**Product**
A wafer stepper with its control electronics and a clean enclosure. It prints mask patterns onto 200 mm wafers.

**Who needs it and why**
Pilot lines and university fabs that make sensors and power devices. They need coarse lines and automatic wafer handling in a small room.

**Goals**
- Take wafers from two open 200 mm cassettes, align them, expose them and return them.
- Print 2 µm lines, with whole fields to within 10 mm of the wafer's edge.
- Use 5-inch masks, 126.6 mm square.

**Size and mass**
- Floor area with doors shut, including plugs and anchors: 2.2 × 2.6 m.
- Height: 2.25 m.
- Dry mass: 1,300 kg.

**Site and interfaces**
- Supply: 208 V three-phase 60 A, and 120 V 15 A.
- Mean draw: 2 kW, without the climate plant.
- Air at 6 bar, water at 3 bar, and a works exhaust.
- The climate plant stands apart. This machine feeds and switches its compressor, two blowers and two heaters.
- Electronics in 19-inch format (IEC 60297) with 6U VMEbus cards, so that users' spares fit. Cards are changed from the front.
- Room at 22 °C. Air leaving the electronics is at most 15 K warmer.
- At least 200 filtered air changes an hour around the wafers.

**Safety**
- Opening the enclosure cuts motor power. Computer, lamp and vacuum run on.
- Emergency off drops drives, lamp and climate plant.
- A mask stays in place if air, vacuum or power fails.
- The electronics cabinet, moved alone, does not tip at 10°.

**Volume and cost**
- 40 machines a year.
- Build cost up to $200,000 each.
- Tooling up to $20,000 in total.

**Design reasoning**

## What 2 µm asks of the machine

A bought 1:1 lens with NA 0.24 at 400 to 440 nm resolves about 0.8 × 0.42 / 0.24 = 1.4 µm. Its field is 44 × 22 mm. Its depth of focus is about 0.42 / 0.24² = 7 µm, so the wafer's height matters as much as its position. Stage and lens therefore share one base, isolated from the floor. Lamp, robot and fans stay off it.

The power limit sets the lamp. With a 350 W arc lamp the machine draws 1.5 kW on average. A 1 kW lamp would take it to 2.15 kW, over the limit.

## Placing cabinet and chamber

The chamber measures 1,870 × 1,210 mm over its tubes. The cabinet is 600 mm wide and 880 mm deep with its toes. End to end they need at least 1,870 + 600 = 2,470 mm, and the mains plugs in front of the chamber's end take 390 mm more. That is too long, so the cabinet stands beside the chamber.

The chamber's frame ends 1,700 mm above the floor. The height limit leaves 550 mm above it, enough for a flat fan filter unit 300 mm high.

## Main choices

| Question | Chosen | Alternative | Why it loses |
|---|---|---|---|
| Wafer stage | Table and girder floating on lapped granite | Two stacked screw-driven slides | Errors of both slides add up in height |
| Granite base | 150 mm thick | 250 mm | Adds 0.82 × 0.995 × 0.1 m × 2,700 = 220 kg: 1,320 kg in all |
| Lens support | Bridge on one pier | Portal on two | A second 130 mm pier widens the 820 mm base to 950 mm; the chamber's door opening is 860 mm |
| Lamp | In a drum at the side, light led across by two mirrors | Straight above the condenser | Puts the hot lamp in the clean air above the mask |
| Robot arm | Links of 1 : 2 : 1, one reach motor | Two equal links of the same reach | The elbow swings out 190 mm instead of 95 mm |

## Stage and optics

The chuck's centre can move at least 98 mm to every side of the lens axis. Whole fields inside a 90 mm radius need at most 79 mm. Two lapped mirrors, each 185 mm long, ride on the table for the interferometers. Within that radius the beams stay about 80 mm or less from a mirror's middle, and 92 mm is available. Three height gauges beside the lens guide focus and tilt. At the outermost fields one or two of them look past the wafer. The controller therefore maps the wafer's height with the gauges ahead of exposure, and focuses there by that map. The point hardest to reach lies 90 mm out, midway between the two gauges that stand 25 mm along and 57 mm across from the lens axis. To bring it under one of them, the chuck's centre moves √(65² + 57²) = 87 mm, and 98 mm is available.

Linear motors drive both axes without contact. The y axis travels 585 mm and the x axis 243 mm.

The bridge reaches 420 mm from its pier to the lens axis. Its sag is constant, so focus takes it up. Four air legs carry about 600 kg of granite and optics. Each is rated at 500 kg, so two diagonal legs could hold it.

The mask is sucked up against its holder. Three spring-extended pins reach under it, and air is needed to draw them back.

## Moving wafers without a second reach motor

Belts couple the arm's links at 2:1, 1:1 and 1:2. The sideways parts of the links cancel, and the hand runs on a straight line through the robot's axis. At full reach the wrist stands 4 × 94.8 × cos 18° = 361 mm out. One servo does this, which saves motors and amplifiers.

The robot carries a wafer from its cassette to the prealigner. A claw on a bought lift-and-turn drive passes it to the stage.

## Cabinet: heavy below, cards in front

Two welded steel rings and four extruded posts make the frame. One post section includes a screw port, the lock's groove, a fin for the rails and a lip for the side panel.

The power unit, with its 13 kg transformer, fills the lowest 6 U. With the castors swivelled inward, the tipping line lies 205 − 30 = 175 mm from the middle. At 10° the mass centre may then stand 175 / tan 10° = 990 mm high.

Of the 1,500 W, 350 W goes to the lamp and 150 W to the filter fan, so about 1,000 W heats the cabinet. Three fans in a tray move 555 m³/h in free air. At half of that, the rise is 1,000 / (1.2 × 1,005 × 0.077) = 11 K.

## Two safety loops

Emergency off drops two contactors in series and, through pilots in the cord, the plant's contactors. A second relay watches the chamber's doors and sashes, and drops only the motors' 36 V supply and their amplifiers' enable line.

## Pieces at 40 machines a year

Tooling of $20,000 over 40 machines is $500 each in the first year. That rules out moulds and die castings. Extrusion dies remain for long sections, and the rest is cut, folded or machined.

| Family | Material | Process and what it asks |
|---|---|---|
| Cabinet rings | S235 tube, 38 × 2.5 mm | Sawn, drilled, welded |
| Rails, ties | DC01, 2.66 mm | Laser-cut, folded; threads in the sheet |
| Cabinet covers | DC01, 1.52 mm | Laser-cut or punched, folded |
| Posts, cage rails, amplifier fronts, window tracks | 6063-T6 | Extruded; constant section |
| Flat card fronts, cage sides | 5052-H32, 2.28 mm | Laser-cut; sides folded |
| Chamber frame and walls | 304, tube 50 × 2 mm, sheet 1.21 mm | Sawn or laser-cut, welded, passivated |
| Robot links, stage | 6061-T6 | Milled; stage lapped |
| Base, pier, bridge | Granite | Milled, lapped; bonded inserts |
| Chamber panes, electrical shields | Acrylic | Laser-cut |

Lens, lamp, interferometers, servo drives, air legs, fans, power supplies and filter unit are bought.

## Order of assembly

1. Weld the rings, bolt the posts between them, then fit castors, floor and rails.
2. Slide in the power unit, fan trays and cages from below upward; add panels, doors and covers.
3. Weld the chamber; fit mains box, lamp drum, pipework, deck, robot, prealigner and claw.
4. Bring in the floor frame with its legs, then the exposure unit, built outside on its granite.
5. Fit lamp and mirrors, mask library, valves, roof, filter unit and doors.

## Check against the brief

| Target | Verdict |
|---|---|
| Two cassettes, 200 mm wafers, 5-inch masks | Met in size: two stations, 190 mm of lift for 24 × 6.35 = 152 mm of slots, mask nest 126.6 + 0.8 = 127.4 mm; the handling is to be tested |
| 2 µm lines | 1.4 µm by calculation; to be tested |
| Whole fields to 10 mm from the edge | Reached by travel and mirror length; at the outermost fields one or two height gauges look past the wafer, so focus there follows the height map, which costs time on each wafer; to be tested |
| 2.2 × 2.6 m | Met: 1.90 × 2.31 m with handles, plugs and anchor tabs |
| 2.25 m high | Met: 2.00 m |
| 1,300 kg | Met on the estimate of 1,100 kg |
| Site supplies, climate plant | Connections are drawn; whether √3 × 208 V × 60 A = 21.6 kVA is enough isn't shown, and the buyer must first give the plant's currents |
| 2 kW mean | Met on the estimate of 1.5 kW |
| 19-inch format, 6U VMEbus, front access | Met for the cards: 21 slots for boards of 233.35 × 160 mm |
| 15 K rise | 11 K by calculation; to be tested |
| 200 air changes | Met at rated flow: 980 m³/h / 3.1 m³ = about 315 |
| Motor power cut on opening | Met, and computer, lamp and vacuum run on, as only the motors' supply is switched; but the stage coasts on: a safe stop is missed |
| Emergency off | Met; the filter fan runs on |
| Mask stays | Met by the sprung pins, which reach at least 3 mm under its edge |
| No tipping at 10° | Limit is 990 mm, half the cabinet's height is 760 mm. At that height the mass centre may stand 175 − 760 × tan 10° = 41 mm off the middle; its place must be worked out, and the cabinet is to be tested |
| $200,000 build cost, $20,000 tooling | Not costed: quotes for bought and made parts, assembly and extrusion dies must be added up before release; the single reach motor, bought drives and lack of moulds serve it |

One need is missed. The stage has no brake. When motor power drops, it coasts on air to its buffers, and could catch a hand that reaches in. At 300 mm/s it crosses the y travel in 585 / 300 = 2 s, and may then rebound, so a fixed delay is no safe measure. Before release, both doors and both sashes need locks that hold until it stands still, even when the supply fails; opening then takes a little longer. Still to be worked out are where their bolts engage, how standstill is sensed safely, and how they are released while the supply is off. The model doesn't have these locks.

Trade-offs I accept:
- The one-sided bridge may ring after a step; this needs testing. It stays open: if ringing spoils the 2 µm lines, exposure must wait longer or the 100 mm bridge must get thicker.
- Masks go from library to fork by hand, with the enclosure open and the motors off.
- M6 threads in 2.66 mm sheet are under three pitches long, so their screws get half the standard torque.
- The lower fan tray comes out only after the amplifier cage.
- The arc lamp is changed through the loader's door.

design.py (build123d, millimetres) builds the pieces and their assembly, and ends with product, the parts list, where each made piece names the folder of its shop programs. Its other words: bodies: what moves as one, the first standing still; joins: how the copies of a body hold; joints: a tree, each at 0 in the pose drawn; stops: copies that meet at the end of a range; couples: gears, screws, belts and cables; cables: drawn only; order: each copy with the way it comes from, and how far; show: about six seconds of the product at work; carries: the load of its use; yearly: how many are made in a year; spec: the ratings, loads, sizes and flows of such a product; drives: what moves each axis; tools: tool points with their payload. Part 1 of 10:

FILE: design.py
"""Wafer stepper: the 19-inch control rack, and beside it the climate chamber with loader, exposure unit, mains box and pipework."""

import math

from build123d import *


# Sheet gauges
HEAVY = 2.66  # rails, ties, plinth
SKIN = 1.52  # covers
CHASSIS = 1.9
PANEL = 2.28
PRESS = 0.08  # interference of what is pushed into a panel
CLEAR = {2: 2.4, 2.5: 2.9, 3: 3.4, 4: 4.5, 5: 5.5, 6: 7, 8: 9, 10: 11, 12: 14, 16: 18}  # clearance holes by thread
CORE = {2: 1.6, 2.5: 2.05, 3: 2.5, 4: 3.3, 5: 4.2, 6: 5, 8: 6.8, 10: 8.5, 12: 10.2, 16: 14}  # tapping drills
PITCH = {2: 0.4, 2.5: 0.45, 3: 0.5, 4: 0.7, 5: 0.8, 6: 1, 8: 1.25, 10: 1.5, 12: 1.75, 16: 2}
SUNK_HEAD = 2.24  # in diameters, ISO 10642
CLINCH_D = 6.4  # seat of an M5 clinch nut

# Rack face, IEC 60297
U = 44.45
RACK_W = 482.6
RACK_X = 465.1 / 2  # hole columns
RACK_OPEN = 450
RACK_HOLES = (6.35, U / 2, U - 6.35)  # within one unit
RACK_SLOT = (10, 7)
RACK_GAP = 0.8  # between panels
RACK_Z = 173  # underside of the lowest unit
LOWER_Y, UPPER_Y = 43, 143  # faces of the rails
BAYS = {  # first unit, height in units
    "power": (0, 6), "vent": (6, 2), "lower fans": (8, 2), "amplifiers": (10, 6), "upper fans": (16, 2),
    "computer": (18, 6), "plug-in supplies": (24, 3), "interface": (27, 1), "control": (28, 1),
    "lower rails": (0, 9), "upper rails": (8, 21),
    "connectors": (9, 3), "supplies": (18, 9),  # at the back
}
BAY_Z = {bay: RACK_Z + (first + units / 2) * U for bay, (first, units) in BAYS.items()}
EAR_SCREWS = {1: (-15.875, 15.875), 2: (-38.1, 38.1), 3: (-28.575, 28.575), 6: (-95.25, 95.25), 9: (-161.925, 161.925)}  # by height in units
FAN_EAR_SCREWS = (-38.1, 6.35, 38.1)
POWER_EAR_SCREWS = (-2.5 * U, *EAR_SCREWS[6], 2.5 * U)

# Frame
WIDTH = 600
DEPTH = 800
BASE_Z, TOP_Z = 110, 1520
MID_Z = (BASE_Z + TOP_Z) / 2
TUBE, TUBE_WALL, TUBE_R = 38, 2.5, 3
PLUG_HEAD = 2
OPEN_X = WIDTH / 2 - TUBE
POST_X = (WIDTH - TUBE) / 2
POST_L = TOP_Z - BASE_Z - 2 * TUBE
POST_D, POST_WALL, POST_R = 42, 3, 1
POST_BOSS, POST_TAP = 15, 26
POST_ACCESS, PIVOT_ACCESS = 15, 11  # the screws' heads pass the far wall of the tube
FLUTE_W, FLUTE_D, FLUTE_PITCH = 2.5, 0.8, 9.5
GROOVE_Y, GROOVE_W, GROOVE_D = 20, 6, 9  # takes the lock's cam
FIN_X, FIN_T, FIN_END = 266, 5, 70
FIN_HOLE_Y, FIN_PITCH, FIN_HOLES = 60, 30.5, 42
LIP_T, LIP_END, LIP_HOLE_Y = 4, 60, 52  # seat of the side panel
SIDE_SCREWS = (-400, 400)
SIDE_FLANGE = 20
RING_SCREWS = (-300, 300)  # roof and runners, along the side tubes
SEAM = 0.5
TIE_Z = [MID_Z + k * FIN_PITCH for k in (-7, 6, 19)]
TIE_X = FIN_X - HEAVY
TIE_L, TIE_H, TIE_FLANGE, TIE_FLANGE_L, TIE_END_H = 704, 64, 16, 590, 52
TIE_SLOT, TIE_SLOT_PITCH, TIE_SLOTS = (24, 10), 50, 8  # for cable ties
TIE_DROP = TIE_Z[1] - BAY_Z["upper rails"]
LOWER_RAIL_D, UPPER_RAIL_D, UPPER_RAIL_HOLE, RAIL_END = 57, 38, 24, 1.5
LOWER_RAIL_SCREWS = [MID_Z - k * FIN_PITCH for k in (9.5, 19.5)]
ANGLE_L, ANGLE_W, ANGLE_H, ANGLE_HOLE_Y, ANGLE_HOLE_Z = 648, 68, 36, 88, 20
ROOF_INSET = 4
AIR_SLOT, AIR_PITCH = (40, 5), (50, 16)  # roof, rear door and lid
ROOF_SLOTS, DOOR_SLOTS, DOOR_SLOTS_Z, LID_SLOTS = (9, 20), (8, 14), (-440, 440), (7, 10)
FLOOR_SCREWS = (-140, 140)
FLOOR_PORT, FLOOR_PORT_Y, FLOOR_PORT_R = (280, 90), 290, 20  # way out for the stepper's cables
EDGING_T, EDGING_LIP = 1.5, 6
HAT_L, HAT_W, HAT_H, HAT_FLANGE = 600, 36, 14, 15  # stiffener of side panels and rear door

# Plinth
PLINTH_Z = 16
TOE_W, TOE_L, TOE_SLOPE, TOE_R = 50, 80, 8, 12
TONGUE_L, TONGUE_H, TONGUE_SCREWS, TONGUE_TAP = 55, 70, (15, 42), 12
RUNNER_TOP, RUNNER_FOOT = 45, 18
KICK_SETBACK, KICK_FLANGE, KICK_HOLE_Y, KICK_SCREWS = 2, 24, 14, (-140, 0, 140)
BEARER_X, BEARER_W, BEARER_T, BEARER_L = 205, 80, 10, 750
CASTOR_Y, FOOT_Y = 215, 330  # from the middle
CASTOR_STEM, CASTOR_WHEEL, CASTOR_TRAIL = 15, 75, 30
STEM_HOLES = (-FOOT_Y, -CASTOR_Y, CASTOR_Y, FOOT_Y)
CASTOR_H = BASE_Z - BEARER_T

# Doors
DOOR_X = OPEN_X - 2
PIVOT_X, PIVOT_Y = 246, 9
BUSH_D, BUSH_FLANGE = 8, 1
CROSSBAR_Z, CROSSBAR_H, CROSSBAR_R = 550, 28, 2
CROSSBAR_TOP = RACK_Z + BAYS["lower rails"][1] * U + 3
CROSSBAR_SCREW_Z = RACK_Z + BAYS["lower rails"][1] * U - RACK_HOLES[0]
DOOR_Z0, DOOR_Z1 = CROSSBAR_Z + BUSH_FLANGE, TOP_Z - TUBE - BUSH_FLANGE - SEAM
DOOR_Z, DOOR_H = (DOOR_Z0 + DOOR_Z1) / 2, DOOR_Z1 - DOOR_Z0
GLASS_Y, GLASS_T = 6, 5
CLAMP_L, CLAMP_H, CLAMP_BASE, CLAMP_Y, CLAMP_R = 76, 37, 12, (2, 16.5), 1.5
CLAMP_SCREWS, CLAMP_SCREW_Z, PAD_T, SETTING_T = (-22, 22), 25, 1.5, 1
CLAMP_SLOT = (GLASS_Y - PAD_T, GLASS_Y + GLASS_T + PAD_T + SEAM)
LOCK_X, LOCK_D, LOCK_CAM, LOCK_HEAD, LOCK_PAD_D, LOCK_PAD_T = -240, 19, 29, 32, 39, 2
LOCK_PROUD, FRONT_LOCK_L = 6, GROOVE_Y - GLASS_Y + LOCK_PAD_T
STOP_X, STOP_W, STOP_D, STOP_H, STOP_R, STOP_SEAT, STOP_BORE = -140, 18, 12, 12, 1.5, 8, 8.5
REAR_Z0 = BASE_Z + TUBE + BUSH_FLANGE
REAR_Z, REAR_H, REAR_D = (REAR_Z0 + DOOR_Z1) / 2, DOOR_Z1 - REAR_Z0, 20
SWITCH_SCREWS, DOOR_MAGNET = (-11, 11), (36, 13, 16)

# Card cages, IEC 60297-3
HP = 5.08
CAGE_HP = 84
CAGE_X = CAGE_HP * HP / 2
CAGE_W = 428
CAGE_D = 200
ROW = 122.5 / 2  # screw rows of a 3 U tier
TIERS = {3: (0,), 6: (-1.5 * U, 1.5 * U)}
BACKPLANE_Y, BACKPLANE_T = 175.2, 2
RAIL_H, RAIL_BODY, RAIL_D, RAIL_LEDGE, RAIL_PORT_Y, RAIL_PEG_Y, PEG_D = 10.5, 18, 30, 2, 13, 24, 2
CENTRE_D, CENTRE_H, CENTRE_PORT_Y, RAIL_TAP, PITCH_TAP, HANDLE_TAP = 11, 22, 7, 12, 7, 7
PITCH_HOLES = [(k + 0.5) * HP - CAGE_X for k in range(CAGE_HP)]
BACKPLANE_SCREWS = [PITCH_HOLES[k] for k in (3, 28, 55, 80)]
FRONT_H = {3: 128.5, 6: 261.85}
FRONT_ROW = {3: ROW, 6: ROW + 1.5 * U}
FRONT_GAP = 0.4
BOARD_H = {3: 100, 6: 233.35}
BOARD_D, BOARD_T, BOARD_X, BOARD_Y = 160, 1.6, 2.47, 2.5  # from the slot's left pitch line and the panel's back; IEC 60297-3 has the board's middle at 3.27
PARTS_X = BOARD_X + BOARD_T  # component side
CARD_X = 2 * HP  # line of front connectors, lamps and handles
BUS_X = 1.5 * HP  # line of bus connectors and panel screws, IEC 60297-3
BRACKET_Z = {units: high / 2 - 3.7 for units, high in BOARD_H.items()}
BRACKET_D, HOLDER_SCREWS = 8, {3: (8, 2), 6: (8, 8)}  # how far the lower and the upper screw stand out
HANDLE_H, HANDLE_D, HANDLE_OFF, HANDLE_GAP = 12.5, 15, 3, 1.5
SOCKET_BODY, SOCKET_H = (8.5, 85), 11.5  # IEC 60603-2
PLUG_BODY, PLUG_FOOT = (10.5, 87.5), 11.5
CARD_PULL = 175
GUIDE_W, MAT_SLOTS, MAT_BAR = 6, 20, 10
FRONT_PARTS = {  # width and height, or diameter, where each passes the panel
    "Card lamp": (3.2,), "Coaxial socket": (9.6,), "Link header": (8.8, 43), "Ribbon header": (8.8, 68),
    "Address switch": (10, 34), "Mode switch": (9, 13), "Data socket": (8, 25), "Flat socket": (6, 31),
}
AXIS_FRONT = [("Card lamp", 83.5), ("Card lamp", 73.5), ("Card lamp", 32.5), ("Coaxial socket", 1.5), ("Coaxial socket", -21.5), ("Link header", -66.5)]
AXIS_PARTS = [("Lamp array", 0), ("Twin coaxial socket", 0), AXIS_FRONT[-1]]
INPUT_FRONT = [("Ribbon header", 65)]
OUTPUT_FRONT = [*INPUT_FRONT, ("Address switch", -48.5)]
CONTROLLER_FRONT = [("Card lamp", 90), ("Card lamp", 70), ("Flat socket", 32)]
PROCESSOR_FRONT = [("Data socket", -14)]
VISION_FRONT = [("Data socket", 86), ("Data socket", 50), ("Data socket", 14), ("Mode switch", -41), ("Flat socket", -73)]
TIMING_FRONT = [("Flat socket", -68)]
NETWORK_FRONT = [("Mode switch", -2), ("Coaxial socket", -21.5)]
STATUS_HOLES, STATUS_D = (17, -17, -76), 2.5
AXIS_SLOTS, OUTPUT_SLOTS, INPUT_SLOTS = range(4, 10), (11, 12, 13, 14, 17, 18), (15, 16, 19)
CONTROLLER_SLOT, PROCESSOR_SLOT, VISION_SLOT, TIMING_SLOT, NETWORK_SLOT, BLANK_SLOT = 0, 1, 2, 3, 10, 20
RIBBON_SLOTS = range(11, 19)
AMPLIFIER_HP = range(2, 82, 8)
AMPLIFIERS = (7, 6)  # in each tier, one for each servo; the other fronts close spare slots
SINK_Y, SINK_L, SINK_H, SINK_GAP, SINK_FOOT = 85, 70, 64, 3.6, (2, 20)
SINK_PINS, POWER_HOLE = [(x, y) for x in (-34, 34) for y in (-8.5, 8.5)], 1.6
SUPPLY_HP = {"Logic supply": (0, 12), "Analogue supply": (12, 10)}  # first pitch, width
SUPPLY_GRIP_Z, SUPPLY_LAMP = -43, (17, 0, 23)
BLANK_HP = {"Blank 12 HP": (22, 12), "Blank 10 HP": (34, 10), "Disk cover": (44, 40)}
DISK_Y, DISK_HOLES = 100, [(y, z) for y in (-22.2, 22.2) for z in (-47.6, 47.6)]  # 3.5-inch disk
TAP_X, TAP_Z = {3: (-2.5 * HP, 5.5 * HP), 6: [k * HP for k in (-18.5, -14.5, 1.5, 5.5)]}, {3: 20, 6: 19}  # power taps behind the backplanes
TAP_PINS = [(x, y) for x in (0, -3.5, 3.5) for y in (0, -3.5, 3.5)]
REAR_HEADER_X = {3: (-34.5 * HP, 29.5 * HP), 6: [k * HP for k in (-38.5, -30.5, -22.5, -10.5, -2.5, 33.5)]}  # between the sockets' pins
REAR_HEADER_Z, REAR_HEADER = {3: -10, 6: TIERS[6][0]}, (8.5, 42)
LOCK_HOLE, LOCK_HOLES, LOCK_INSET = 2.85, 88.9, 2.76  # board locks of the bus plug, IEC 60603-2
HEADER_PROUD, HEADER_WELL = 8, 6
RIBBON_W, RIBBON_Y, RIBBON_TIE = 50.8, 122, (172, 90, 1272)
GATHER_Z, SAG_Z = 1052, 1015  # where the front cables meet, and how low they hang

# Fan trays
GRILLE_T, GRILLE_W, GRILLE_HOLE, GRILLE_PITCH, GRILLE_COUNT = 0.91, 444, 6.4, 8.2, (51, 10)
EAR_X, EAR_SCREW_X, EAR_SCREW_Z = 212, 216.5, (-23, 23)
TRAY_X, TRAY_D, TRAY_TOP, TRAY_BOTTOM, TRAY_RELIEF = 224, 178, 38, -42, 6
FAN_X, FAN_Y = (-140, 0, 140), 92
FAN_S, FAN_T, FAN_PITCH, FAN_BORE, FAN_HUB, FAN_STRUT, GUARD_T = 120, 38, 105, 115.6, 54, 4.5, 1.6

# Control, interface and vent panels
BUTTONS = {-180: "White cap", -120: "Green cap", -60: "Red cap", 60: "Green cap", 120: "Red cap"}
BUTTON_D, BUTTON_BEZEL, BUTTON_TRAVEL, STOP_TRAVEL = 16, (23, 20), 3, 4
PILOT_X, LAMP_D = 180, 5
GUARD_X, GUARD_D, GUARD_H = 197, 60, 36
GUARD_SCREWS = [(x, z) for x in (-207, 207) for z in (-10, 10)]
JACKS, JACK_SIZE = [(-167, -11), (-125, -11)], (20, 16)
HEADER_X, HEADER_Z = (48, 169), (-9, 11)
STANDOFF_X, STANDOFF_L, STANDOFF_D = (-219, -90, 108, 219), 12, 5.4
INTERFACE_BOARD = (447, 42)
FIELD_HEADERS = [(x - 61, z) for x in HEADER_X for z in (-12, 12)]  # behind the interface board
VENT_SLOTS, VENT_PITCH, VENT_COUNT = (20, 4), (25.4, 17), (15, 4)

# Power unit, from the middle of its panel's back
POWER_T = 3.04
POWER_X, POWER_D, POWER_Z0, POWER_Z1, POWER_FLANGE = 220, 520, -128, 124, 18
POWER_FLOOR = POWER_Z0 + CHASSIS
ANGLE_Z = BAY_Z["power"] + POWER_Z0
POLE, POLE_X, BREAKER_Z, BREAKER_SCREW, BREAKER_BOSS = 19.05, -91, 72, 26.2, 36.5
BREAKER_POLES = (2, 2, 1, 1, 2, 2, 2)
BREAKER_X = [POLE_X + (sum(BREAKER_POLES[:k]) + n / 2) * POLE for k, n in enumerate(BREAKER_POLES)]
BREAKER_D, BREAKER_STUD, TOGGLE_Z, TOGGLE_THROW = 47, 12, -6, 50
OUTLET_AT, OUTLET_FACE, OUTLET_SCREW = (-139, 60), (33, 67), 41.7
LUG_X, LUG_Z, LUG_SCREWS = (-108, 154), 82, (-9, 9)
LUG_H, LUG_FOOT, LUG_REACH = 28, (-6, 9), 22
POWER_LAMPS = [(177, 47 + 10 * k) for k in range(6)]
LID_SCREWS = [(x, y) for x in (-209, 209) for y in (90, 430)]
DIN_Y, DIN_L, DIN_SCREWS = 205, 380, (-180, 180)
DUCT_Y, DUCT_L, DUCT_W, DUCT_H = (105, 305), 380, 25, 40
DUCT_SLOTS, DUCT_SILL, DUCT_WALL = range(-170, 171, 20), 10, 1.5
DEVICES = {  # width, length, height, length of the nose, height of the shoulders
    "End stop": (8, 44, 30, 30, 20), "Fuse holder": (17.5, 80, 60, 45, 40), "Control supply": (40, 125, 113, 110, 100),
    "Safety relay": (22.5, 100, 115, 80, 95), "Contactor": (45, 85, 97, 51, 68), "Terminal": (39, 48, 42, 30, 32),
    "Motor starter": (45, 85, 97, 51, 68), "Plug-in relay": (26, 76, 66, 28, 26), "Power terminal": (70, 83, 62, 45, 50), "Fuse holder 3 pole": (52.5, 80, 60, 45, 40),
    **{f"Rail breaker {poles} pole": (18 * poles, 83, 68, 45, 44) for poles in (1, 2, 3)},
}
DIN_ROW = ["End stop", *["Fuse holder"] * 2, "Control supply", *["Safety relay"] * 2, *["Contactor"] * 3, "Terminal", "End stop"]
DIN_X = [-155 + sum(DEVICES[d][0] for d in DIN_ROW[:k]) + DEVICES[device][0] / 2 for k, device in enumerate(DIN_ROW)]
TRANSFORMER_AT, TRANSFORMER_HOLES = (-115, 400), (120, 116)
FILTER_AT, FILTER_HOLES = (95, 372), (-85, 85)
EARTH_AT, EARTH_BAR, EARTH_FIXINGS = (95, 440), (120, 12, 10), (-52, 52)
EARTH_WAYS, TUNNEL_D, TUNNEL_Z = range(-35, 36, 14), 5, 3.7
INLET_AT, INLET_D, INLET_SCREWS, INLET_PILOTS = (160, -40), 52, (-33, 33), (-4, 4)
MAIN_AT, CONTROL_AT, BOND_AT = (160, 60), (85, 70), (85, 0)
STRIP_AT, REAR_OUTLETS, REAR_OUTLET = (-70, 70), range(100, -101, -40), (25, 32)

# Behind the cages
DC_SUPPLIES = {"Supply 5 V": -140, "Supply 24 V": 0, "Supply 36 V": 140}
DC_SIZE, DC_HOLES, DC_Z = (115, 215, 30), (50, 150), -1.5 * U
UPPER_UNITS, UPPER_SIZE, UPPER_HOLES, UPPER_Z = {"Lamp supply": -105, "Laser unit": 105}, (190, 110, 60), (150, 70), 3 * U
FUSE_AT, FUSE_X, FUSE_BODY, FUSE_L = (0, 60), range(-33, 34, 22), (88, 16), 30
CONNECTOR_D, BULKHEAD_T = 22, 4.76
CONNECTORS = [(175 - 50 * k, z) for z, count in ((30, 8), (-25, 5)) for k in range(count)]
FRAME_EARTH_AT = (-150, -25)

# Where wires end and run
INLET_L, OUTLET_L, PLUG_L, SERVICE_L, LAMP_L, BUTTON_L, HOOD_L, COAXIAL_L, TAP_L = 45, 22, 45, 30, 18, 34, 44, 31, 15
CONNECTOR_IN, CONNECTOR_OUT, FILTER_L, FILTER_Z, TRANSFORMER_H, DISK_L, DIN_H, TAB_L = 16, 18, 154, 42, 143, 147, 7.5, 12
LOOM_Y, LOOM_W = DEPTH / 2 + 1.5 * TIE_SLOT_PITCH, 4 * TIE_SLOT_PITCH - TIE_SLOT[0]  # between two slots of the ties
LOOM_T, LOOM_GAP, STRAP_W, STRAP_T, CHASE_X, CHASE_Z, BOND_Y, BOND_Z = 10.4, 1.5, 4.8, 1.3, 288, 700, 680, 455

# Climate chamber, from the robot's axis on the deck
LOADER_AT, LOADER_TURN = (970, 1440, 800), 90
BAY_TUBE, BAY_WALL, BAY_R = 50, 2, 3
BAY_OPEN, BAY_DEEP, BAY_MIDDLE, BAY_FOOT, BAY_TOP = 860, 1110, (-365, 45), 60, 850
BAY_HALF, END_HALF, BAY_POST_L = (BAY_OPEN + BAY_TUBE) / 2, (BAY_DEEP + BAY_TUBE) / 2, BAY_TOP + LOADER_AT[2] - BAY_FOOT
STRETCHER_Z, BEAM_Z, BOX_RAIL_Z, LINTEL_Z = -690, -55, 365, BAY_TOP + BAY_TUBE / 2
LEDGE_Z, LINING, LINING_LAP, SKIRT_Z = 135, 1.21, 5, -735
WALLS = {  # turn of its side, its half of that side as seen from outside, heights of its rails
    "front": (0, -1, (STRETCHER_Z,)), "near": (0, 1, (STRETCHER_Z, BEAM_Z)), "right": (90, 0, (STRETCHER_Z, LEDGE_Z)),
    "far": (180, -1, (STRETCHER_Z, BEAM_Z, LEDGE_Z)), "back": (180, 1, (STRETCHER_Z,)), "service": (270, 0, (STRETCHER_Z, BOX_RAIL_Z)),
}
FILTER_UNIT, FILTER_RIM, FILTER_INLET, FILTER_PORTS, ROOF_BEAMS = (1175, 575, 300), 20, 266, (180, 60, -60), (-590, 590)  # FFU
BAY_DOOR, BAY_DOOR_Z, DOOR_LIGHT = (880, 1605), (STRETCHER_Z + LINTEL_Z) / 2, (640, 1200)
LATCH_X, INTERLOCK_L, BOW_L, BOW_D, BOW_H = 400, 62, 160, 12, 45
CAM_X, CAM_L, BAY_GASKET, DOOR_TUBE, DOOR_TUBE_X = -410, 68.3, (852, 1515), (40, 15, 1.5, 1480), -355
DOOR_STOP_X, WALL_STOP_AT = 385, (-370, 600)  # emergency stops
TRACK_W, TRACK_H, TRACK_FLOOR, TRACK_PITCH = 28, 16, 3, 14
SASH_W, SASH_T, SASH_STILE, PANE_T, PANE_LAP = 465, 4.76, 40, 3, 12
SASH_SWITCH_Z = 290  # above the middle of the sash
WINDOW_Z = (LEDGE_Z + BAY_TUBE / 2, BAY_TOP)
SASH_H = WINDOW_Z[1] - WINDOW_Z[0] - 2 * TRACK_FLOOR - 1

# Deck and cassette stations
PLATE, THIN_PLATE = 12.7, 9.53
DECK_R, DECK_LEFT, DECK_FRONT, DECK_BORE = 229, -198, -200, 234
ARC_R, ARC_FIRST, ARC_PITCH, ARC_SWEEP, ARC_SLOTS = 211, -117.5, 29, 24, 8
INDEX_R, INDEX_FIRST, INDEX_PITCH, INDEX_HOLES = 153, -105, 17.5, 12
DECK_STUDS, STUD_L, STUD_TOP = [(-178, -137), (-178, 165), (143, 108)], 110, 28
DECK_BOLTS, DECK_WASHER = {"Index bolt": 23, "Station bolt": 33}, (20, 2)  # lengths under the washer
RIB_X, RIB_Y, RIB_W = -140, -180, 20
RIB_SCREWS = [(RIB_X, y) for y in range(-155, 86, 80)] + [(x, RIB_Y) for x in range(-120, 61, 60)]
STATIONS, STATION_BOLT, SPARE_ANGLE, SPARE_SLOT = (22.5, 73), 13, -35, 8  # degrees
FOOTING_X, FOOTING_W, PILLAR_X, PILLAR_W, PILLAR_WALL = (191, 400), 130, 330, 50, 5
PLATFORM_Z, PLATFORM_X, PLATFORM_W, PLATFORM_EAR, PLATFORM_TAIL = 155, (255, 505), 196, (35, 216), 110
PILLAR_H = PLATFORM_Z - PLATE - 2 * THIN_PLATE
RECESS_W, RECESS_END, RECESS_DEEP, H_BAR_W, H_BAR_DEEP = 76, 376, 4, 12, 8
PLATFORM_SCREWS = [(310, 0, -RECESS_DEEP), (440, -50, 0), (440, 50, 0)]
PAD_SEAM, PAD_SEAM_W, GUIDE_HOLES = [(382, 40), (449, 40), (449, 58), (476, 58)], 2, [(318, 52), (300, 60), (278, 85)]  # on each side of the platform
LOCATORS, LOCATOR_PINS, SENSOR_X, SENSOR_L = [(465, -36), (465, 36)], (-8, 8), 350, 36
SPARE_X, SPARE_W, SPARE_WINDOW, SPARE_WINDOWS = (138, 320), 120, (68, 40, 12), [(272, -27), (272, 27)]

# Prealigner
ALIGNER_X, ALIGNER_Y, ALIGNER_BEVEL, ALIGNER_R, ALIGNER_H, ALIGNER_T = (-225, -55), (225, 485), 30, 3, 160, 4.76
ALIGNER_POSTS, SPARE_SEAT_AT = [(-185, 240), (-95, 240), (-95, 470)], (-193, 384)
CHUCK_AT, CHUCK_D, CHUCK_H, CHUCK_GAP, CHUCK_RINGS, CHUCK_FEED = (-128, 309), 42, 14, 1, (9, 17), 33
CHUCK_MOTOR, CHUCK_PILOT, CHUCK_SHAFT, CHUCK_MOTOR_PITCH, UNION_L, CHUCK_SCREW_Z = (42, 48), 22, 8, 31, 22, 5  # NEMA 17
CHUCK_HUB, CHUCK_BORE = 22, CHUCK_SHAFT + 0.02
EDGE_SENSOR_Y, EDGE_SENSOR_SCREWS = CHUCK_AT[1] + 100, (25, 45)  # at the rim of a 200 mm wafer
ALIGNER_PORTS, ALIGNER_PORT, ALIGNER_PORT_Z, ALIGNER_VALVE = (-170, -118), (40, 10), 128, (-128, 400)
LEAD_Y, LEAD_Z = 13, 10  # where the ribbons hang, and pass into a round cable

# Wafer robot: body
FLANGE_D, FLANGE_T, FLANGE_BOLT_R, FLANGE_BOLT_ANGLE = 266, 14, 124, 47
CAN_D, SPIGOT, ROBOT_BASE_T = 230, 6, 12
ROD_R, ROD_D, SLIDE_BUSH = 100, 12, (21, 57)
LIFT_RANGE, LIFT_LEAD, LIFT_X, LIFT_NUT, LIFT_MOTOR = (-10, 180), 4, 92, (24, 35), (40, 120)
NUT_SCREWS, NUT_FLANGE, LIFT_PILOT, LIFT_FLANGE, LIFT_SCREW_R, LIFT_ROTOR = (-16, 16), 8, 30, 5, 23, (8, 14, 30)
CARRIAGE_D, CARRIAGE_T, CABLE_WAY = 227, 19.05, (-92, 30)
ACTUATOR_D, ACTUATOR_H, ACTUATOR_BORE, ACTUATOR_FLANGE, ACTUATOR_R = 110, 56, 22, (140, 8), 63
OUTPUT_D, OUTPUT_H, OUTPUT_R, OUTPUT_HEAD, OUTPUT_SINK, TURNTABLE_T = 104, 6, 46, 8, 4.5, 12
COLUMN_D, COLUMN_BORE, COLUMN_Z, COLUMN_FOOT, COLUMN_SCREW_R = 80, 54, -202, 8, 33.5
SPINDLE_D, SPINDLE_TAP, REGISTER, FLANGE_BORE = 16, 10, 2, COLUMN_D + 2
TURNTABLE_Z = COLUMN_Z - ACTUATOR_H - TURNTABLE_T
CARRIAGE_Z = TURNTABLE_Z - ACTUATOR_H - CARRIAGE_T
ROBOT_BASE_Z = round(CARRIAGE_Z + CARRIAGE_T - LIFT_NUT[1] + LIFT_RANGE[0])
ROD_L, CAN_H = -SPIGOT - ROBOT_BASE_Z, SPIGOT - ROBOT_BASE_Z

# Wafer robot: three links of 1 : 2 : 1, whose belts keep the hand on a straight line through the axis
LINK, HEADING, FOLD, TURN_RANGE, REACH_RANGE = 94.8, 191, 118, (-250, 90), (-100, 5)
LINKS = {  # length, radius at the root and at the tip, underside, height
    "Upper arm": (LINK, 43, 28, 62, 35), "Middle arm": (2 * LINK, 27, 27, 101, 32),
    "Forearm": (LINK, 26, 26, 137, 22), "Hand": (185, 26, 26, 163, 17),
}
BELTS = {"Upper arm": (72, 36), "Middle arm": (36, 36), "Forearm": (21, 42)}  # teeth at the root and at the tip
AXLES = {  # what stands still in each link's root, and its screws
    "Upper arm": ("Sun pulley", "Spindle screw"), "Middle arm": ("Shoulder pulley", "Axle screw"),
    "Forearm": ("Elbow pulley", "Axle screw"), "Hand": ("Wrist axle", "Wrist screw"),
}
LINK_WALL, LINK_FLOOR, LINK_GAP, LINK_EYE, HAND_NOSE = 4, 3, 4, 24, 13
BELT_PITCH, BELT_W, BELT_T, BELT_CORD, TOOTH_D, TOOTH_DEEP = 3, 6, 1.2, 0.38, 2, 1.25  # HTD 3M
PULLEY_Z, PULLEY_H, HUB_FLANGE, BUSH_EYE = 7.5, 7, 1, 18
IDLERS = {"Upper arm": (52, 22.1), "Middle arm": (50, 12.6), "Forearm": (42, 10)}  # where they tighten belts of 119, 163 and 96 teeth
IDLER_D, IDLER_PIN, IDLER_THROW = 12, 9, 2
SPINDLE_L = LINKS["Upper arm"][3] + PULLEY_Z - TURNTABLE_Z - TURNTABLE_T + REGISTER
ARM_BEARING, HUB_D, HUB_BORE, HUB_SCREW_R, PEDESTAL_D = (17, 26, 10), 42, 23.5, 17, 20
AXLE_SCREWS, AXLE_BORE, AXLE_COLLAR, WRIST_HEAD = [(0, -5.5), (0, 5.5)], 5.2, 20, 5
DOWEL_AT, DOWEL_D, DOWEL_L = (-5.5, 0), 3, 12  # takes the torque at each end of the spindle
AXLE_LINER, LINER_PROUD = (4.6, AXLE_BORE, 5), 0.5
BLADE_T, BLADE_ROOT, BLADE_W, BLADE_TIP, BLADE_TIP_W, BLADE_PORT, BLADE_DUCT = 1.9, 148, 48, 304, 32, 160, (4, 0.7)
BLADE_CUP = (22, 0.3)  # holds the wafer with 23 N
MAPPER, MAPPER_Y, MAPPER_SCREWS = (10, 70, 20), -9, [(-6, 10), (6, 10)]
VACUUM_D, WAY_D, WAY_Z, MAPPER_WAY = 2, 4.5, 2.5, 7  # the tube and the mapper's wire run through the axles

# Mains box, from the middle of its front
MAINS_W, MAINS_H, MAINS_D, MAINS_OPEN = 670, 560, 200, (560, 462)
MAINS_X, MAINS_Z, MAINS_SWING = END_HALF + (BAY_TUBE - MAINS_W) / 2, (LINTEL_Z + BOX_RAIL_Z) / 2, 167.7  # the door's corner meets the front
MAINS_DOOR, MAINS_DOOR_Y, MAINS_GAP, GASKET_W, MAINS_LOCK_X = (592, 494), -18.3, 3, 12, -262
KNUCKLE_D, KNUCKLE_L, KNUCKLE_AT, KNUCKLE_Z = 12, 76, (303, -8), (-160, 160)
GEAR_Y, GEAR_X, GEAR_H = 180, (-246, 322), 510
DIVIDER_X, DIVIDER_Z, DIVIDER_SCREWS = -226, (-185, 270), [(-237, -150), (-237, 210)]
GLAND_D, GLAND_L, CORD_D, GLANDS_AT = 40, 12, 24, [(-298, 125), (-253, 78)]
SMALL_GLAND_D, SMALL_CORD_D, SMALL_GLAND_AT = 16, 7, (-305, 50)
MAIN_SWITCH, MAIN_SWITCH_AT, MAIN_SWITCH_BOSS, MAIN_SWITCH_SCREWS = (105, 146, 90), (115, 78), (50, 44), (-55, 55)
GEAR_ROWS = {  # rail: middle and length; left edge of the first device, and the devices
    "feeders": ((185, 162), 210, 92, ["Rail breaker 2 pole"] * 5),
    "loads": ((-38, -59), 255, -146, ["Plug-in relay", *["Rail breaker 3 pole"] * 2, "Rail breaker 1 pole", "Power terminal"]),
    "starters": ((213, -12), 210, 122, ["Motor starter", *["Contactor"] * 2, "Motor starter"]),
    "fuses": ((168, -205), 255, 51, ["Fuse holder", *["Fuse holder 3 pole"] * 4]),
}
GEAR_RAIL_SCREWS, OVERLOAD = (-55, 55), (50, 88)
TRUNK = [(305, 62), (-40, 62), (-40, 30), (-204, 30), (-204, -141), (307, -141)]  # the wires' way through the ducts
GEAR_DUCTS = {"Upper": (TRUNK[0], (-23, 62)), "Jog": ((-40, 92), (-40, 0)), "Short": ((-57, 30), (-187, 30)), "Riser": ((-204, 65), (-204, -191)), "Lower": ((-187, -141), TRUNK[-1])}
GEAR_DUCT, GEAR_SLOT_PITCH = (28, 58), 12.5
CONTROL_TRANSFORMER_AT, CONTROL_TRANSFORMER_HOLES = (-114, 135), (80, 150)
SPLITTER_AT, SPLITTER, SPLITTER_SCREWS = (18, 145), (58, 96, 62), (-54, 54)
GROUND_BAR_AT, GROUND_BAR, GROUND_WAYS, GROUND_SCREWS = (-85, -203), (206, 14, 10), range(-80, 81, 8), (-95, 95)
SHIELDS = {  # middle, size
    "Upper shield": ((21, 160), (96, 152)), "Middle shield": ((57, -60), (96, 116)), "Lower shield": ((45, -202), (58, 80)),
}
SHIELD_Z, SHIELD_T, SHIELD_INSET, SHIELD_PEG = 85, 3, 8, 4
SUPPLY_PLUG_D, FAN_PLUG_D, FLOOR_PLUG_X, FLOOR_PLUG_Y, CONNECTOR_L = 96, 60, 300, (125, 245, 365), 67
PORTS = {"robot": 11, "handlers": 7, "stage": 12, "aligner": 9, "encoders": 10, "sensors": 5, "valves": 6, "interlocks": 8, "camera": 0}  # of the connector panel
SERVO_PORTS = list(PORTS)[:4]
CHASE_Y, HOSE_D = (620, 565), 19  # where the lines go down behind the granite, and lie on the floor

# Pipework on the service wall, from its left edge and the floor
STRUT_Z, STRUT_L, STRUT, STRUT_T, STRUT_GAP, PIPE_OFF = (1175, 933, 530, 1665), 460, 41, 2.5, 22, 23
EARTH_STUD_AT, EARTH_LUG = (7, -30), (0, -22, 5)
PIPE_D, PIPE_BORE, RISER_D, RISER_BORE, SOCKET_DEEP, CEMENT = 21.3, 13.8, 26.7, 18.8, 16, 0.1  # PVC 1/2 and 3/4, schedule 80
METERS = {"Wide meter": (78, 46, (1236, 1529)), "Narrow meter": (159, 33, (1266, 1497))}  # place, glass, ends of the pipes in it
AIR_LINE_X, TAIL_Z, TAIL_L, TAIL_BARB, METER_NUT = 276, 1073, 21, 25, 36
RISER_X, RISER_TOP, MANIFOLD_Z, MANIFOLD_LEG, FEED_X = 220, 1760, 700, 39, (65, 150)
VALVE_ENDS, VALVE_BODY, VALVE_BALL = (-145, 71), 44, 26  # tips of the spigots

# Exposure unit: granite base and wafer stage, from the robot's axis on the deck
BASE_X, BASE_Y, BASE_TOP, BASE_T, BASE_BEVEL = (-1060, -240), (-400, 595), 80, 150, (25, 8)
LEGS, LEG_D, LEG_STUD, LEG_PORT_Z = [(x, y) for x in (-930, -400) for y in (-250, 430)], 150, 14, -130
LEG_FOOT, LEG_SCREW_R, LEG_PAD, ANCHOR_OFF, FRAME_BAR = (200, 15), 88, 230, 85, 80
INSERTS, LEG_STUD_D = {6: (12, 20), 16: (28, 45)}, 24  # hole in the granite, by the insert's thread
SLING_HOLE, BRIDGE_SLING_X = (25, 60), -780  # for lifting pins
HOSE_ANGLE_AT, HOSE_ANGLE, HOSE_EYE, EYE_BUSH = (BASE_X[1], 0, 37), (35, 50, 20), 23, (9.2, CLEAR[10], 6)
STAGE_AT, STAGE_X_RANGE, STAGE_Y_RANGE, AIR_GAP = (-365, 494), (-243, 0), (-585, 0), 0.02
TABLE_X, TABLE_Y, TABLE_H, GALLERIES, GALLERY_Z = (-165, 65), (-159, 66), 53, (-120, -46, 0, 46), 18
GALLERY_D, JET_D, JET_WALL, JET_Z, FAR_JET_Y, SADDLE_JETS = 4, 0.25, 2, 40, 40, (-125, 125)
DRILL_POINT = 0.3 * GALLERY_D
PRELOAD_Y, PRELOAD_D = -45, 50  # vacuum pocket that draws the table down with 120 N
GIRDER_Y, GIRDER_W, GIRDER_Z, GIRDER_FOOT = -95, 80, (27, 52), 23
BAR_X, BAR_Y, BAR_W, BAR_H, SADDLE = -840, (-378, 590), 60, 24, (110, 300)
COIL, COIL_SCREWS, COIL_WAY, COIL_WAY_R, MAGNETS_T, MAGNETS_L = (80, 36, 12), (-30, 30), 44, 6, 7, {"X": 350, "Y": 680}
COIL_ROOF = BAR_H + MAGNETS_T + SEAM + COIL[2]
BUMPER, BUFFER, BUFFER_CORE = (15, 12), (20, 28), (12, 20)
HOSE_GROOVE_X, HOSE_GROOVE_Y, HOSE_GROOVE_W, HOSE_GROOVE_DEEP = (20, 545), -31, 6.35, 5  # in the girder's top
CONDUIT_D, CONDUIT_RING, CONDUIT_H, TABLE_POST, SADDLE_POST, CLIP_AT = 16, 22, 42, (-158, -26), (42, 25), (-917, 141)
RUNWAY_X, RUNWAY_Y, RUNWAY_Z, RUNWAY_LEG, RUNWAY_SCREWS = -812, (-255, 350), 84, 40, (-150, 250)  # the conduit's tray
FOCUS_D, FOCUS_Z, FOCUS_H, FOCUS_BORE, FOCUS_SCREWS, FOCUS_SEAT, FOCUS_STROKE, PLATEN_D = 90, 28, 38, 26, (-36, 36), 19, 12, 60
WAFER_D, WAFER_Z, WAFER_RINGS, WAFER_SCREW_R = 200, 90, (35, 54, 73, 92), 22
WAFER_POST, POST_SPIGOT, POST_BORE = (24, 72), (16, 6), 8
FITTING_L, FITTING_STUD, ELBOW_MOUTH = 22, 5, (14, 0, 17)
THETA_RANGE, PLATEN_T, PLATEN_NECK = (-2, 2), 12, 36
STAGE_MIRROR, MIRROR_HOLES, MIRROR_TAP = (185, 28, 30), (-80, -20, 80), 12
MIRRORS = [((-75, -92), 138, (-80, 80)), ((-103, 63), 48, (-80, -20))]  # middle, turn and screws
LASER_Z, HEAD_POST, HEAD_INSET, HEAD_L, HEAD_AT = 157, (25, 118), 11, 40, [(0, 303), (-14, 590)]  # from the lens, along each mirror and away from it

# Bridge, lens and illuminator
PIER_X, PIER_Y, PIER_H, BRIDGE_Y, BRIDGE_BOLTS, BOLT_SINK = (-1060, -930), (-202, 350), 120, (-245, 400), (-120, 290), (26, 17)
BRIDGE_NOSE, BRIDGE_FACES, BRIDGE_T = (-298, 21), (228, 128), 100
BRIDGE_TOP = BASE_TOP + PIER_H + BRIDGE_T
LENS_AT, LENS_TURN, LENS_WELL, WELL_R = (-510, 10), 118, ((-60, 350), 140), 15
LENS_SCREWS = [(-82, 0), (115, -96), (115, 96)]
LENS_FLANGE, LENS_PAD, LENS_PAD_H, LENS_PAD_SCREWS = 10, (95, 135), 44, [(115, -25), (115, 25)]
RETICLE, RETICLE_PLAY, RETICLE_FIELD, RETICLE_GROOVE, RETICLE_GROOVE_R, RETICLE_PLATE, FIELD = 126.6, 0.8, 100, 113, 10, 150, (44, 22)  # 5-inch mask
HOLDER_LUGS, HOLDER_TAIL, HOLDER_R = {"Catch": ((63.8, 75), 114), "Pusher": ((-98, -87), 24)}, 70, 8  # ends and width
MASK_PINS = {"left catch": ("Catch", 64, 49), "right catch": ("Catch", 64, -49), "pusher": ("Pusher", -87, 0)}  # noses of their cylinders
PIN_Z, PIN_D, PIN_CAP, PIN_STROKE, PIN_CASE, PIN_REACH = -4.3, 3.6, 6.4, 5, (8, 30), {"Catch": 4.5, "Pusher": 28}
SCOPE_W, SCOPE_Y, SCOPE_H, SCOPE_ARMS, SCOPE_SCREWS, SCOPE_SEAT = 90, (52, 130), 20, (-28, 28), [(-35, 69), (35, 69)], 6
GAUGES, GAUGE_D, GAUGE_STUD = [(25, 57), (25, -57), (-52.5, 0)], 10, 8
DRUM_AT, DRUM_D, DRUM_Z, DRUM_H, DRUM_T, DRUM_TONGUE = (-305, 365), 360, 360, 240, 6.35, 44
LIGHT_TURN, LIGHT_REACH, LIGHT_DUCT, LIGHT_D, MIRROR_T = 240, 410, 100, 60, 5
ARC_LAMP, ARC_FLANGE, ARC_SCREWS, ARC_PORTS = (150, 70), (200, 8), (-88, 88), (-30, 0, 30)
CONDENSER, CONDENSER_FLANGE, CONDENSER_SCREWS = (90, 220), 6, [(-39, -39), (39, 39)]
SHUTTER_Y, SHUTTER_L, SHUTTER_SWING, VANE_D, VANE_T, VANE_GAP, VANE_FLATS = 70, 55, 70, 84, 0.61, 1, 5
DOSE_X, DOSE_L, EXHAUST_AT, EXHAUST_D, EXHAUST_WALL, EXHAUST_L = 260, 30, (0, 120), 50, 1.5, 345
THERMOSTAT, THERMOSTAT_TURN, THERMOSTAT_Z = (14, 36, 90), -50, 5

# Wafer transfer, reticle fork, reticle library and valves
SHELF_X, SHELF_Y, SHELF_Z, SHELF_T, SHELF_BEVEL, SHELF_PROP = (-510, -143), (388, BAY_MIDDLE[1] + BAY_DEEP / 2), 245, 31.75, 60, (-194, 439)
SHELF_BOLTS, SHELF_TAP, SHELF_EYE, HEAD_WAY = (-12, 12), 25, 20, 15
SUMP_X, SUMP_Y, SUMP_DEEP, SUMP_R, LEAK_SENSOR, LEAK_SENSOR_AT = (-395, -220), (398, 560), 8, 10, (25, 18, 10), (-370, 540)  # under the lamp
FORK_R, FORK_TURN, FORK_RANGE, FORK_LIFT = 336, 15, (0, 70), 79
FORK_SKEW, FORK_END = LENS_TURN - FORK_TURN - FORK_RANGE[1], math.radians(FORK_TURN + FORK_RANGE[1])
FORK_AT = [round(lens - FORK_R * share, 1) for lens, share in zip(LENS_AT, (math.cos(FORK_END), math.sin(FORK_END)))]
SWIVELS = {  # place of the lift-and-turn drive's flange, height of its case, stroke, end of its shaft; turn as drawn
    "Transfer": ((-455, 418, SHELF_Z), 100, 12, -54.5, -38), "Fork": ((*FORK_AT, BASE_TOP), 140, 94, 170, FORK_TURN),  # a mask meets its holder at 93.2
}
SWIVEL_FLANGE, SWIVEL_SCREWS, SWIVEL_SLEEVE, SWIVEL_SHAFT, SWIVEL_HUB = (100, 60, 8), (-40, 40), (40, 30), 16, 44
TRANSFER_R, TRANSFER_RANGE, TRANSFER_LIFT, EXCHANGE_Y = 344.7, (-37, 19.6), 10, -409
CLAW = [(-128, -5), (-115, -5), (-44, -36), (-24, -48), (-24, 24), (38, 24), (38, 40), (-24, 43), (-44, 49), (-115, 35), (-128, 35)]
CLAW_TOP, CLAW_T, CLAW_H, CLAW_CUP, CLAW_CUPS = 177, 3.04, 41, 10, [(-32, -30), (-33, 35), (29, 32)]
CLAW_PORT, CLAW_SCREWS = (-110, 15), (5, 25)
FORK_T, FORK_X, FORK_W, FORK_OPEN, FORK_NEST, TRAY_T = 12.7, (-85, 78), 140, 120, 1.5, 3
PUSHER_WAY = (10, 8)  # across the back of the fork
MASK_SENSOR, MASK_SENSOR_AT = (16, 12, 9), (30, 42)
LIBRARY_X, LIBRARY_W, LIBRARY_H, LIBRARY_T, LIBRARY_FOOT_X, LIBRARY_FOOT_T = (303, 440), 143, 400, 3.04, (227, 433), 19.05
COMB_L, COMB_Z, COMB_SLOTS, COMB_SLOT, LIBRARY_SCREWS = 150, (136, 400), range(148, 390, 16), 7, (320, 396)
STAND_X, STAND_Y, STAND_H, STAND_FOOT, STAND_SCREWS = (-230, -125), (-480, -365), 375, 75, (-32, 32)
RIVET_NUT = (9, 14)  # M6, flush
TERMINAL, TERMINAL_Z, TERMINAL_SCREWS, TERMINAL_PORTS = (100, 180, 27), 245, (-82, 82), range(-64, 65, 16)


LOW = (Align.CENTER, Align.CENTER, Align.MIN)
HIGH = (Align.CENTER, Align.CENTER, Align.MAX)
CUT = Mode.SUBTRACT
X, Y, Z = Vector(1, 0, 0), Vector(0, 1, 0), Vector(0, 0, 1)


# ---------------------------------------------------------------- Shared features

def aim(point, way):
    """The place at a point whose z axis runs along a way."""
    return Plane(origin=point, z_dir=way).location


def span(size, middle=0):
    return middle - size / 2, middle + size / 2


def corners(across, along):
    return [(u, v) for u in span(across) for v in span(along)]


def polar(r, degrees, z=0):
    return Vector(r, 0, z).rotate(Axis.Z, degrees)


def around(r, count, z, first=0):
    return [polar(r, first + 360 * k / count, z) for k in range(count)]


def level(points, z=0):
    return [(x, y, z) for x, y, *_ in points]


def block(xs, ys, zs, mode=Mode.ADD):
    """A box between two values on each axis."""
    with Locations((min(xs), min(ys), min(zs))):
        Box(*(abs(b - a) for a, b in (xs, ys, zs)), align=Align.MIN, mode=mode)


def boss(d, length, points, way=Z, mode=Mode.ADD):
    with Locations(*[aim(point, way) for point in points]):
        Cylinder(d / 2, length, align=LOW, mode=mode)


def drill(d, depth, points, way):
    boss(d, depth, points, way, CUT)


def tap_blind(d, depth, points, way):
    """A thread, with its tapping drill three pitches deeper."""
    drill(d, depth, points, way)
    drill(CORE[d], depth + 3 * PITCH[d], points, way)


def countersink(d, depth, points, head=Z):
    with Locations(*[aim(point, head) for point in points]):
        CounterSinkHole(CLEAR[d] / 2, SUNK_HEAD * d / 2, depth, 90)

def folded(plane, path, t, r=None):
    """Section of a folded sheet: one face follows the path, the metal lies to its left; r is the inside radius, or one for each bend."""
    points = [Vector(p) for p in path]
    ways = [(b - a).normalized() for a, b in zip(points, points[1:])]
    lefts = [Z.cross(way) for way in ways]
    mitres = [lefts[0], *((a + b) / (1 + a.dot(b)) for a, b in zip(lefts, lefts[1:])), lefts[-1]]
    other = [p + m * t for p, m in zip(points, mitres)]
    radii = r if isinstance(r, tuple) else [r or t] * (len(path) - 2)
    with BuildSketch() as section:
        with BuildLine():
            Polyline(*points, *other[::-1], close=True)
        make_face()
        for k, inside in enumerate(radii, 1):
            turns_left = ways[k - 1].cross(ways[k]).Z > 0
            for corner, outer in ((points[k], turns_left), (other[k], not turns_left)):
                fillet(section.vertices().sort_by_distance(corner)[0], inside + t * outer)
    return plane * section.sketch


def grid(pitch, count, middle=(0, 0)):
    return [(middle[0] + (i - (count[0] - 1) / 2) * pitch[0], middle[1] + (j - (count[1] - 1) / 2) * pitch[1]) for i in range(count[0]) for j in range(count[1])]


def perforated(plane, outline, hole, points):
    """An outline with a field of like rectangular holes, as one face."""
    face = outline.face()
    return plane * Face(face.outer_wire(), [*face.inner_wires(), *(Pos(*point) * Wire.make_rect(*hole) for point in points)])


def rack_face(units, screws=None):
    """Outline of a 19-inch panel with its screw slots."""
    with BuildSketch() as face:
        RectangleRounded(RACK_W, units * U - RACK_GAP, 1)
        with Locations(*[(x, z) for x in (-RACK_X, RACK_X) for z in screws or EAR_SCREWS[units]]):
            SlotOverall(*RACK_SLOT, mode=CUT)
    return face.sketch


def swing(face_y):
    """Degrees that a door turns until its face, at this depth, meets the post's corner."""
    across, back = OPEN_X + POST_R - PIVOT_X, PIVOT_Y - POST_R
    return round(180 - math.degrees(math.asin((PIVOT_Y - face_y + POST_R) / math.hypot(across, back)) + math.atan2(back, across)), 1)


# ---------------------------------------------------------------- Frame and plinth

def tube_section(plane):
    with BuildSketch(plane) as section:
        RectangleRounded(TUBE, TUBE, TUBE_R)
        RectangleRounded(TUBE - 2 * TUBE_WALL, TUBE - 2 * TUBE_WALL, TUBE_R - TUBE_WALL, mode=CUT)
    return section.sketch


def end_tube():
    """Front or rear tube of a ring: the posts stand on +z, and their screws go in through the far wall."""
    with BuildPart() as tube:
        extrude(tube_section(Plane.YZ), WIDTH / 2 - PLUG_HEAD, both=True)
        posts = [(x, 0, 0) for x in (-POST_X, POST_X)]
        drill(CLEAR[8], TUBE, posts, Z)
        drill(POST_ACCESS, TUBE, posts, -Z)
    return tube.part


def make_sill():
    with BuildPart() as sill:
        add(end_tube())
        drill(6, TUBE, [(x, KICK_HOLE_Y - TUBE / 2, 0) for x in KICK_SCREWS], -Z)
    return sill.part


def make_cross_tube():
    with BuildPart() as tube:
        add(end_tube())
        pivots = [(x, PIVOT_Y - TUBE / 2, 0) for x in (-PIVOT_X, PIVOT_X)]  # a door hangs on either hand
        drill(BUSH_D, TUBE, pivots, Z)
        drill(PIVOT_ACCESS, TUBE, pivots, -Z)
        drill(4, TUBE, [(x, REAR_D + (STOP_D - TUBE) / 2, 0) for x in SWITCH_SCREWS], Z)
    return tube.part


def make_side_tube():
    with BuildPart() as tube:
        extrude(tube_section(Plane.XZ), DEPTH / 2 - TUBE, both=True)
        drill(6, TUBE, [(0, y, 0) for y in RING_SCREWS], -Z)
    return tube.part


def make_bearer():
    with BuildPart() as bearer:
        Box(BEARER_W, BEARER_L, BEARER_T, align=LOW)
        drill(12, BEARER_T, [(0, y, 0) for y in STEM_HOLES], Z)
        drill(5, BEARER_T, [(0, y, 0) for y in FLOOR_SCREWS], Z)
    return bearer.part


def fin_holes():
    return [(FIN_X - POST_X, FIN_HOLE_Y, (k - (FIN_HOLES - 1) / 2) * FIN_PITCH) for k in range(FIN_HOLES)]


def post_section():
    half, left = TUBE / 2, (Align.MIN, Align.MIN)
    with BuildSketch() as section:
        with Locations((0, POST_D / 2)):
            RectangleRounded(TUBE, POST_D, POST_R)
            RectangleRounded(TUBE - 2 * POST_WALL, POST_D - 2 * POST_WALL, POST_R, mode=CUT)
        with Locations((0, half)):
            Circle(POST_BOSS / 2)
            Rectangle(TUBE, POST_WALL)
        with Locations((-half, GROOVE_Y - POST_WALL)):
            Rectangle(half - POST_WALL, GROOVE_W + 2 * POST_WALL, align=left)
        with Locations((0, half)):
            Circle(CORE[8] / 2, mode=CUT)
        with Locations((-half, GROOVE_Y)):
            Rectangle(GROOVE_D, GROOVE_W, align=left, mode=CUT)
        with Locations((FIN_X - POST_X, POST_D)):
            Rectangle(FIN_T, FIN_END - POST_D, align=left)
        with Locations((half - SKIN - LIP_T, POST_D)):
            Rectangle(LIP_T, LIP_END - POST_D, align=left)
        with GridLocations(FLUTE_PITCH, 0, 3, 1):
            Rectangle(FLUTE_W, 2 * FLUTE_D, mode=CUT)
    return section.sketch


def make_post():
    """Drawn as the front right post; turned end for end it serves the other corners."""
    with BuildPart() as post:
        extrude(post_section(), POST_L / 2, both=True)
        for end in (-1, 1):
            drill(8, POST_TAP, [(0, TUBE / 2, end * POST_L / 2)], Z * -end)
        drill(6, FIN_T, fin_holes(), X)
        drill(5, LIP_T, [(TUBE / 2 - SKIN, LIP_HOLE_Y, z) for z in SIDE_SCREWS], -X)
    return post.part


def tie_taps():
    return [(0, y, -TIE_DROP) for y in span(DEPTH - 2 * (UPPER_Y + UPPER_RAIL_HOLE))]


def make_tie():
    low, high = span(TIE_H)
    with BuildPart() as tie:
        extrude(folded(Plane.XZ, [(TIE_FLANGE, high), (0, high), (0, low), (TIE_FLANGE, low)], HEAVY), TIE_FLANGE_L / 2, both=True)
        block((0, HEAVY), span(TIE_L), span(TIE_END_H))
        drill(CLEAR[6], HEAVY, [(0, y, FIN_PITCH / 2) for y in span(DEPTH - 2 * FIN_HOLE_Y)], X)
        drill(6, HEAVY, tie_taps(), X)
        with BuildSketch(Plane.YZ):
            with GridLocations(TIE_SLOT_PITCH, 0, TIE_SLOTS, 1):
                SlotOverall(*TIE_SLOT)
        extrude(amount=HEAVY, mode=CUT)
    return tie.part


def rack_rail(units, corner, deep):
    """Right-hand rail, about its outer corner; tapped M6 in the pattern of IEC 60297."""
    with BuildPart() as rail:
        extrude(folded(Plane.XY, [(RACK_OPEN / 2 - corner, 0), (0, 0), (0, deep)], HEAVY), units * U / 2 + RAIL_END, both=True)
        drill(6, HEAVY, [(RACK_X - corner, 0, (k - units / 2) * U + z) for k in range(units) for z in RACK_HOLES], Y)
    return rail.part


def angle_taps():
    return [(0, ANGLE_HOLE_Y - LOWER_Y, z) for z in span(2 * (BAY_Z["lower rails"] - ANGLE_Z - ANGLE_HOLE_Z))]


def make_lower_rail():
    with BuildPart() as rail:
        add(rack_rail(BAYS["lower rails"][1], FIN_X, LOWER_RAIL_D))
        drill(CLEAR[6], HEAVY, [(0, FIN_HOLE_Y - LOWER_Y, z) for z in span(LOWER_RAIL_SCREWS[0] - LOWER_RAIL_SCREWS[1])], -X)
        drill(6, HEAVY, angle_taps(), -X)
    return rail.part


def make_upper_rail():
    with BuildPart() as rail:
        add(rack_rail(BAYS["upper rails"][1], TIE_X, UPPER_RAIL_D))
        drill(CLEAR[6], HEAVY, [(0, UPPER_RAIL_HOLE, z - TIE_Z[1]) for z in TIE_Z], -X)
    return rail.part


def make_support_angle():
    with BuildPart() as angle:
        extrude(folded(Plane.XZ, [(-ANGLE_W, -HEAVY), (0, -HEAVY), (0, ANGLE_H)], HEAVY), ANGLE_L / 2, both=True)
        drill(CLEAR[6], HEAVY, [(0, y, ANGLE_HOLE_Z) for y in span(DEPTH - 2 * ANGLE_HOLE_Y)], -X)
    return angle.part
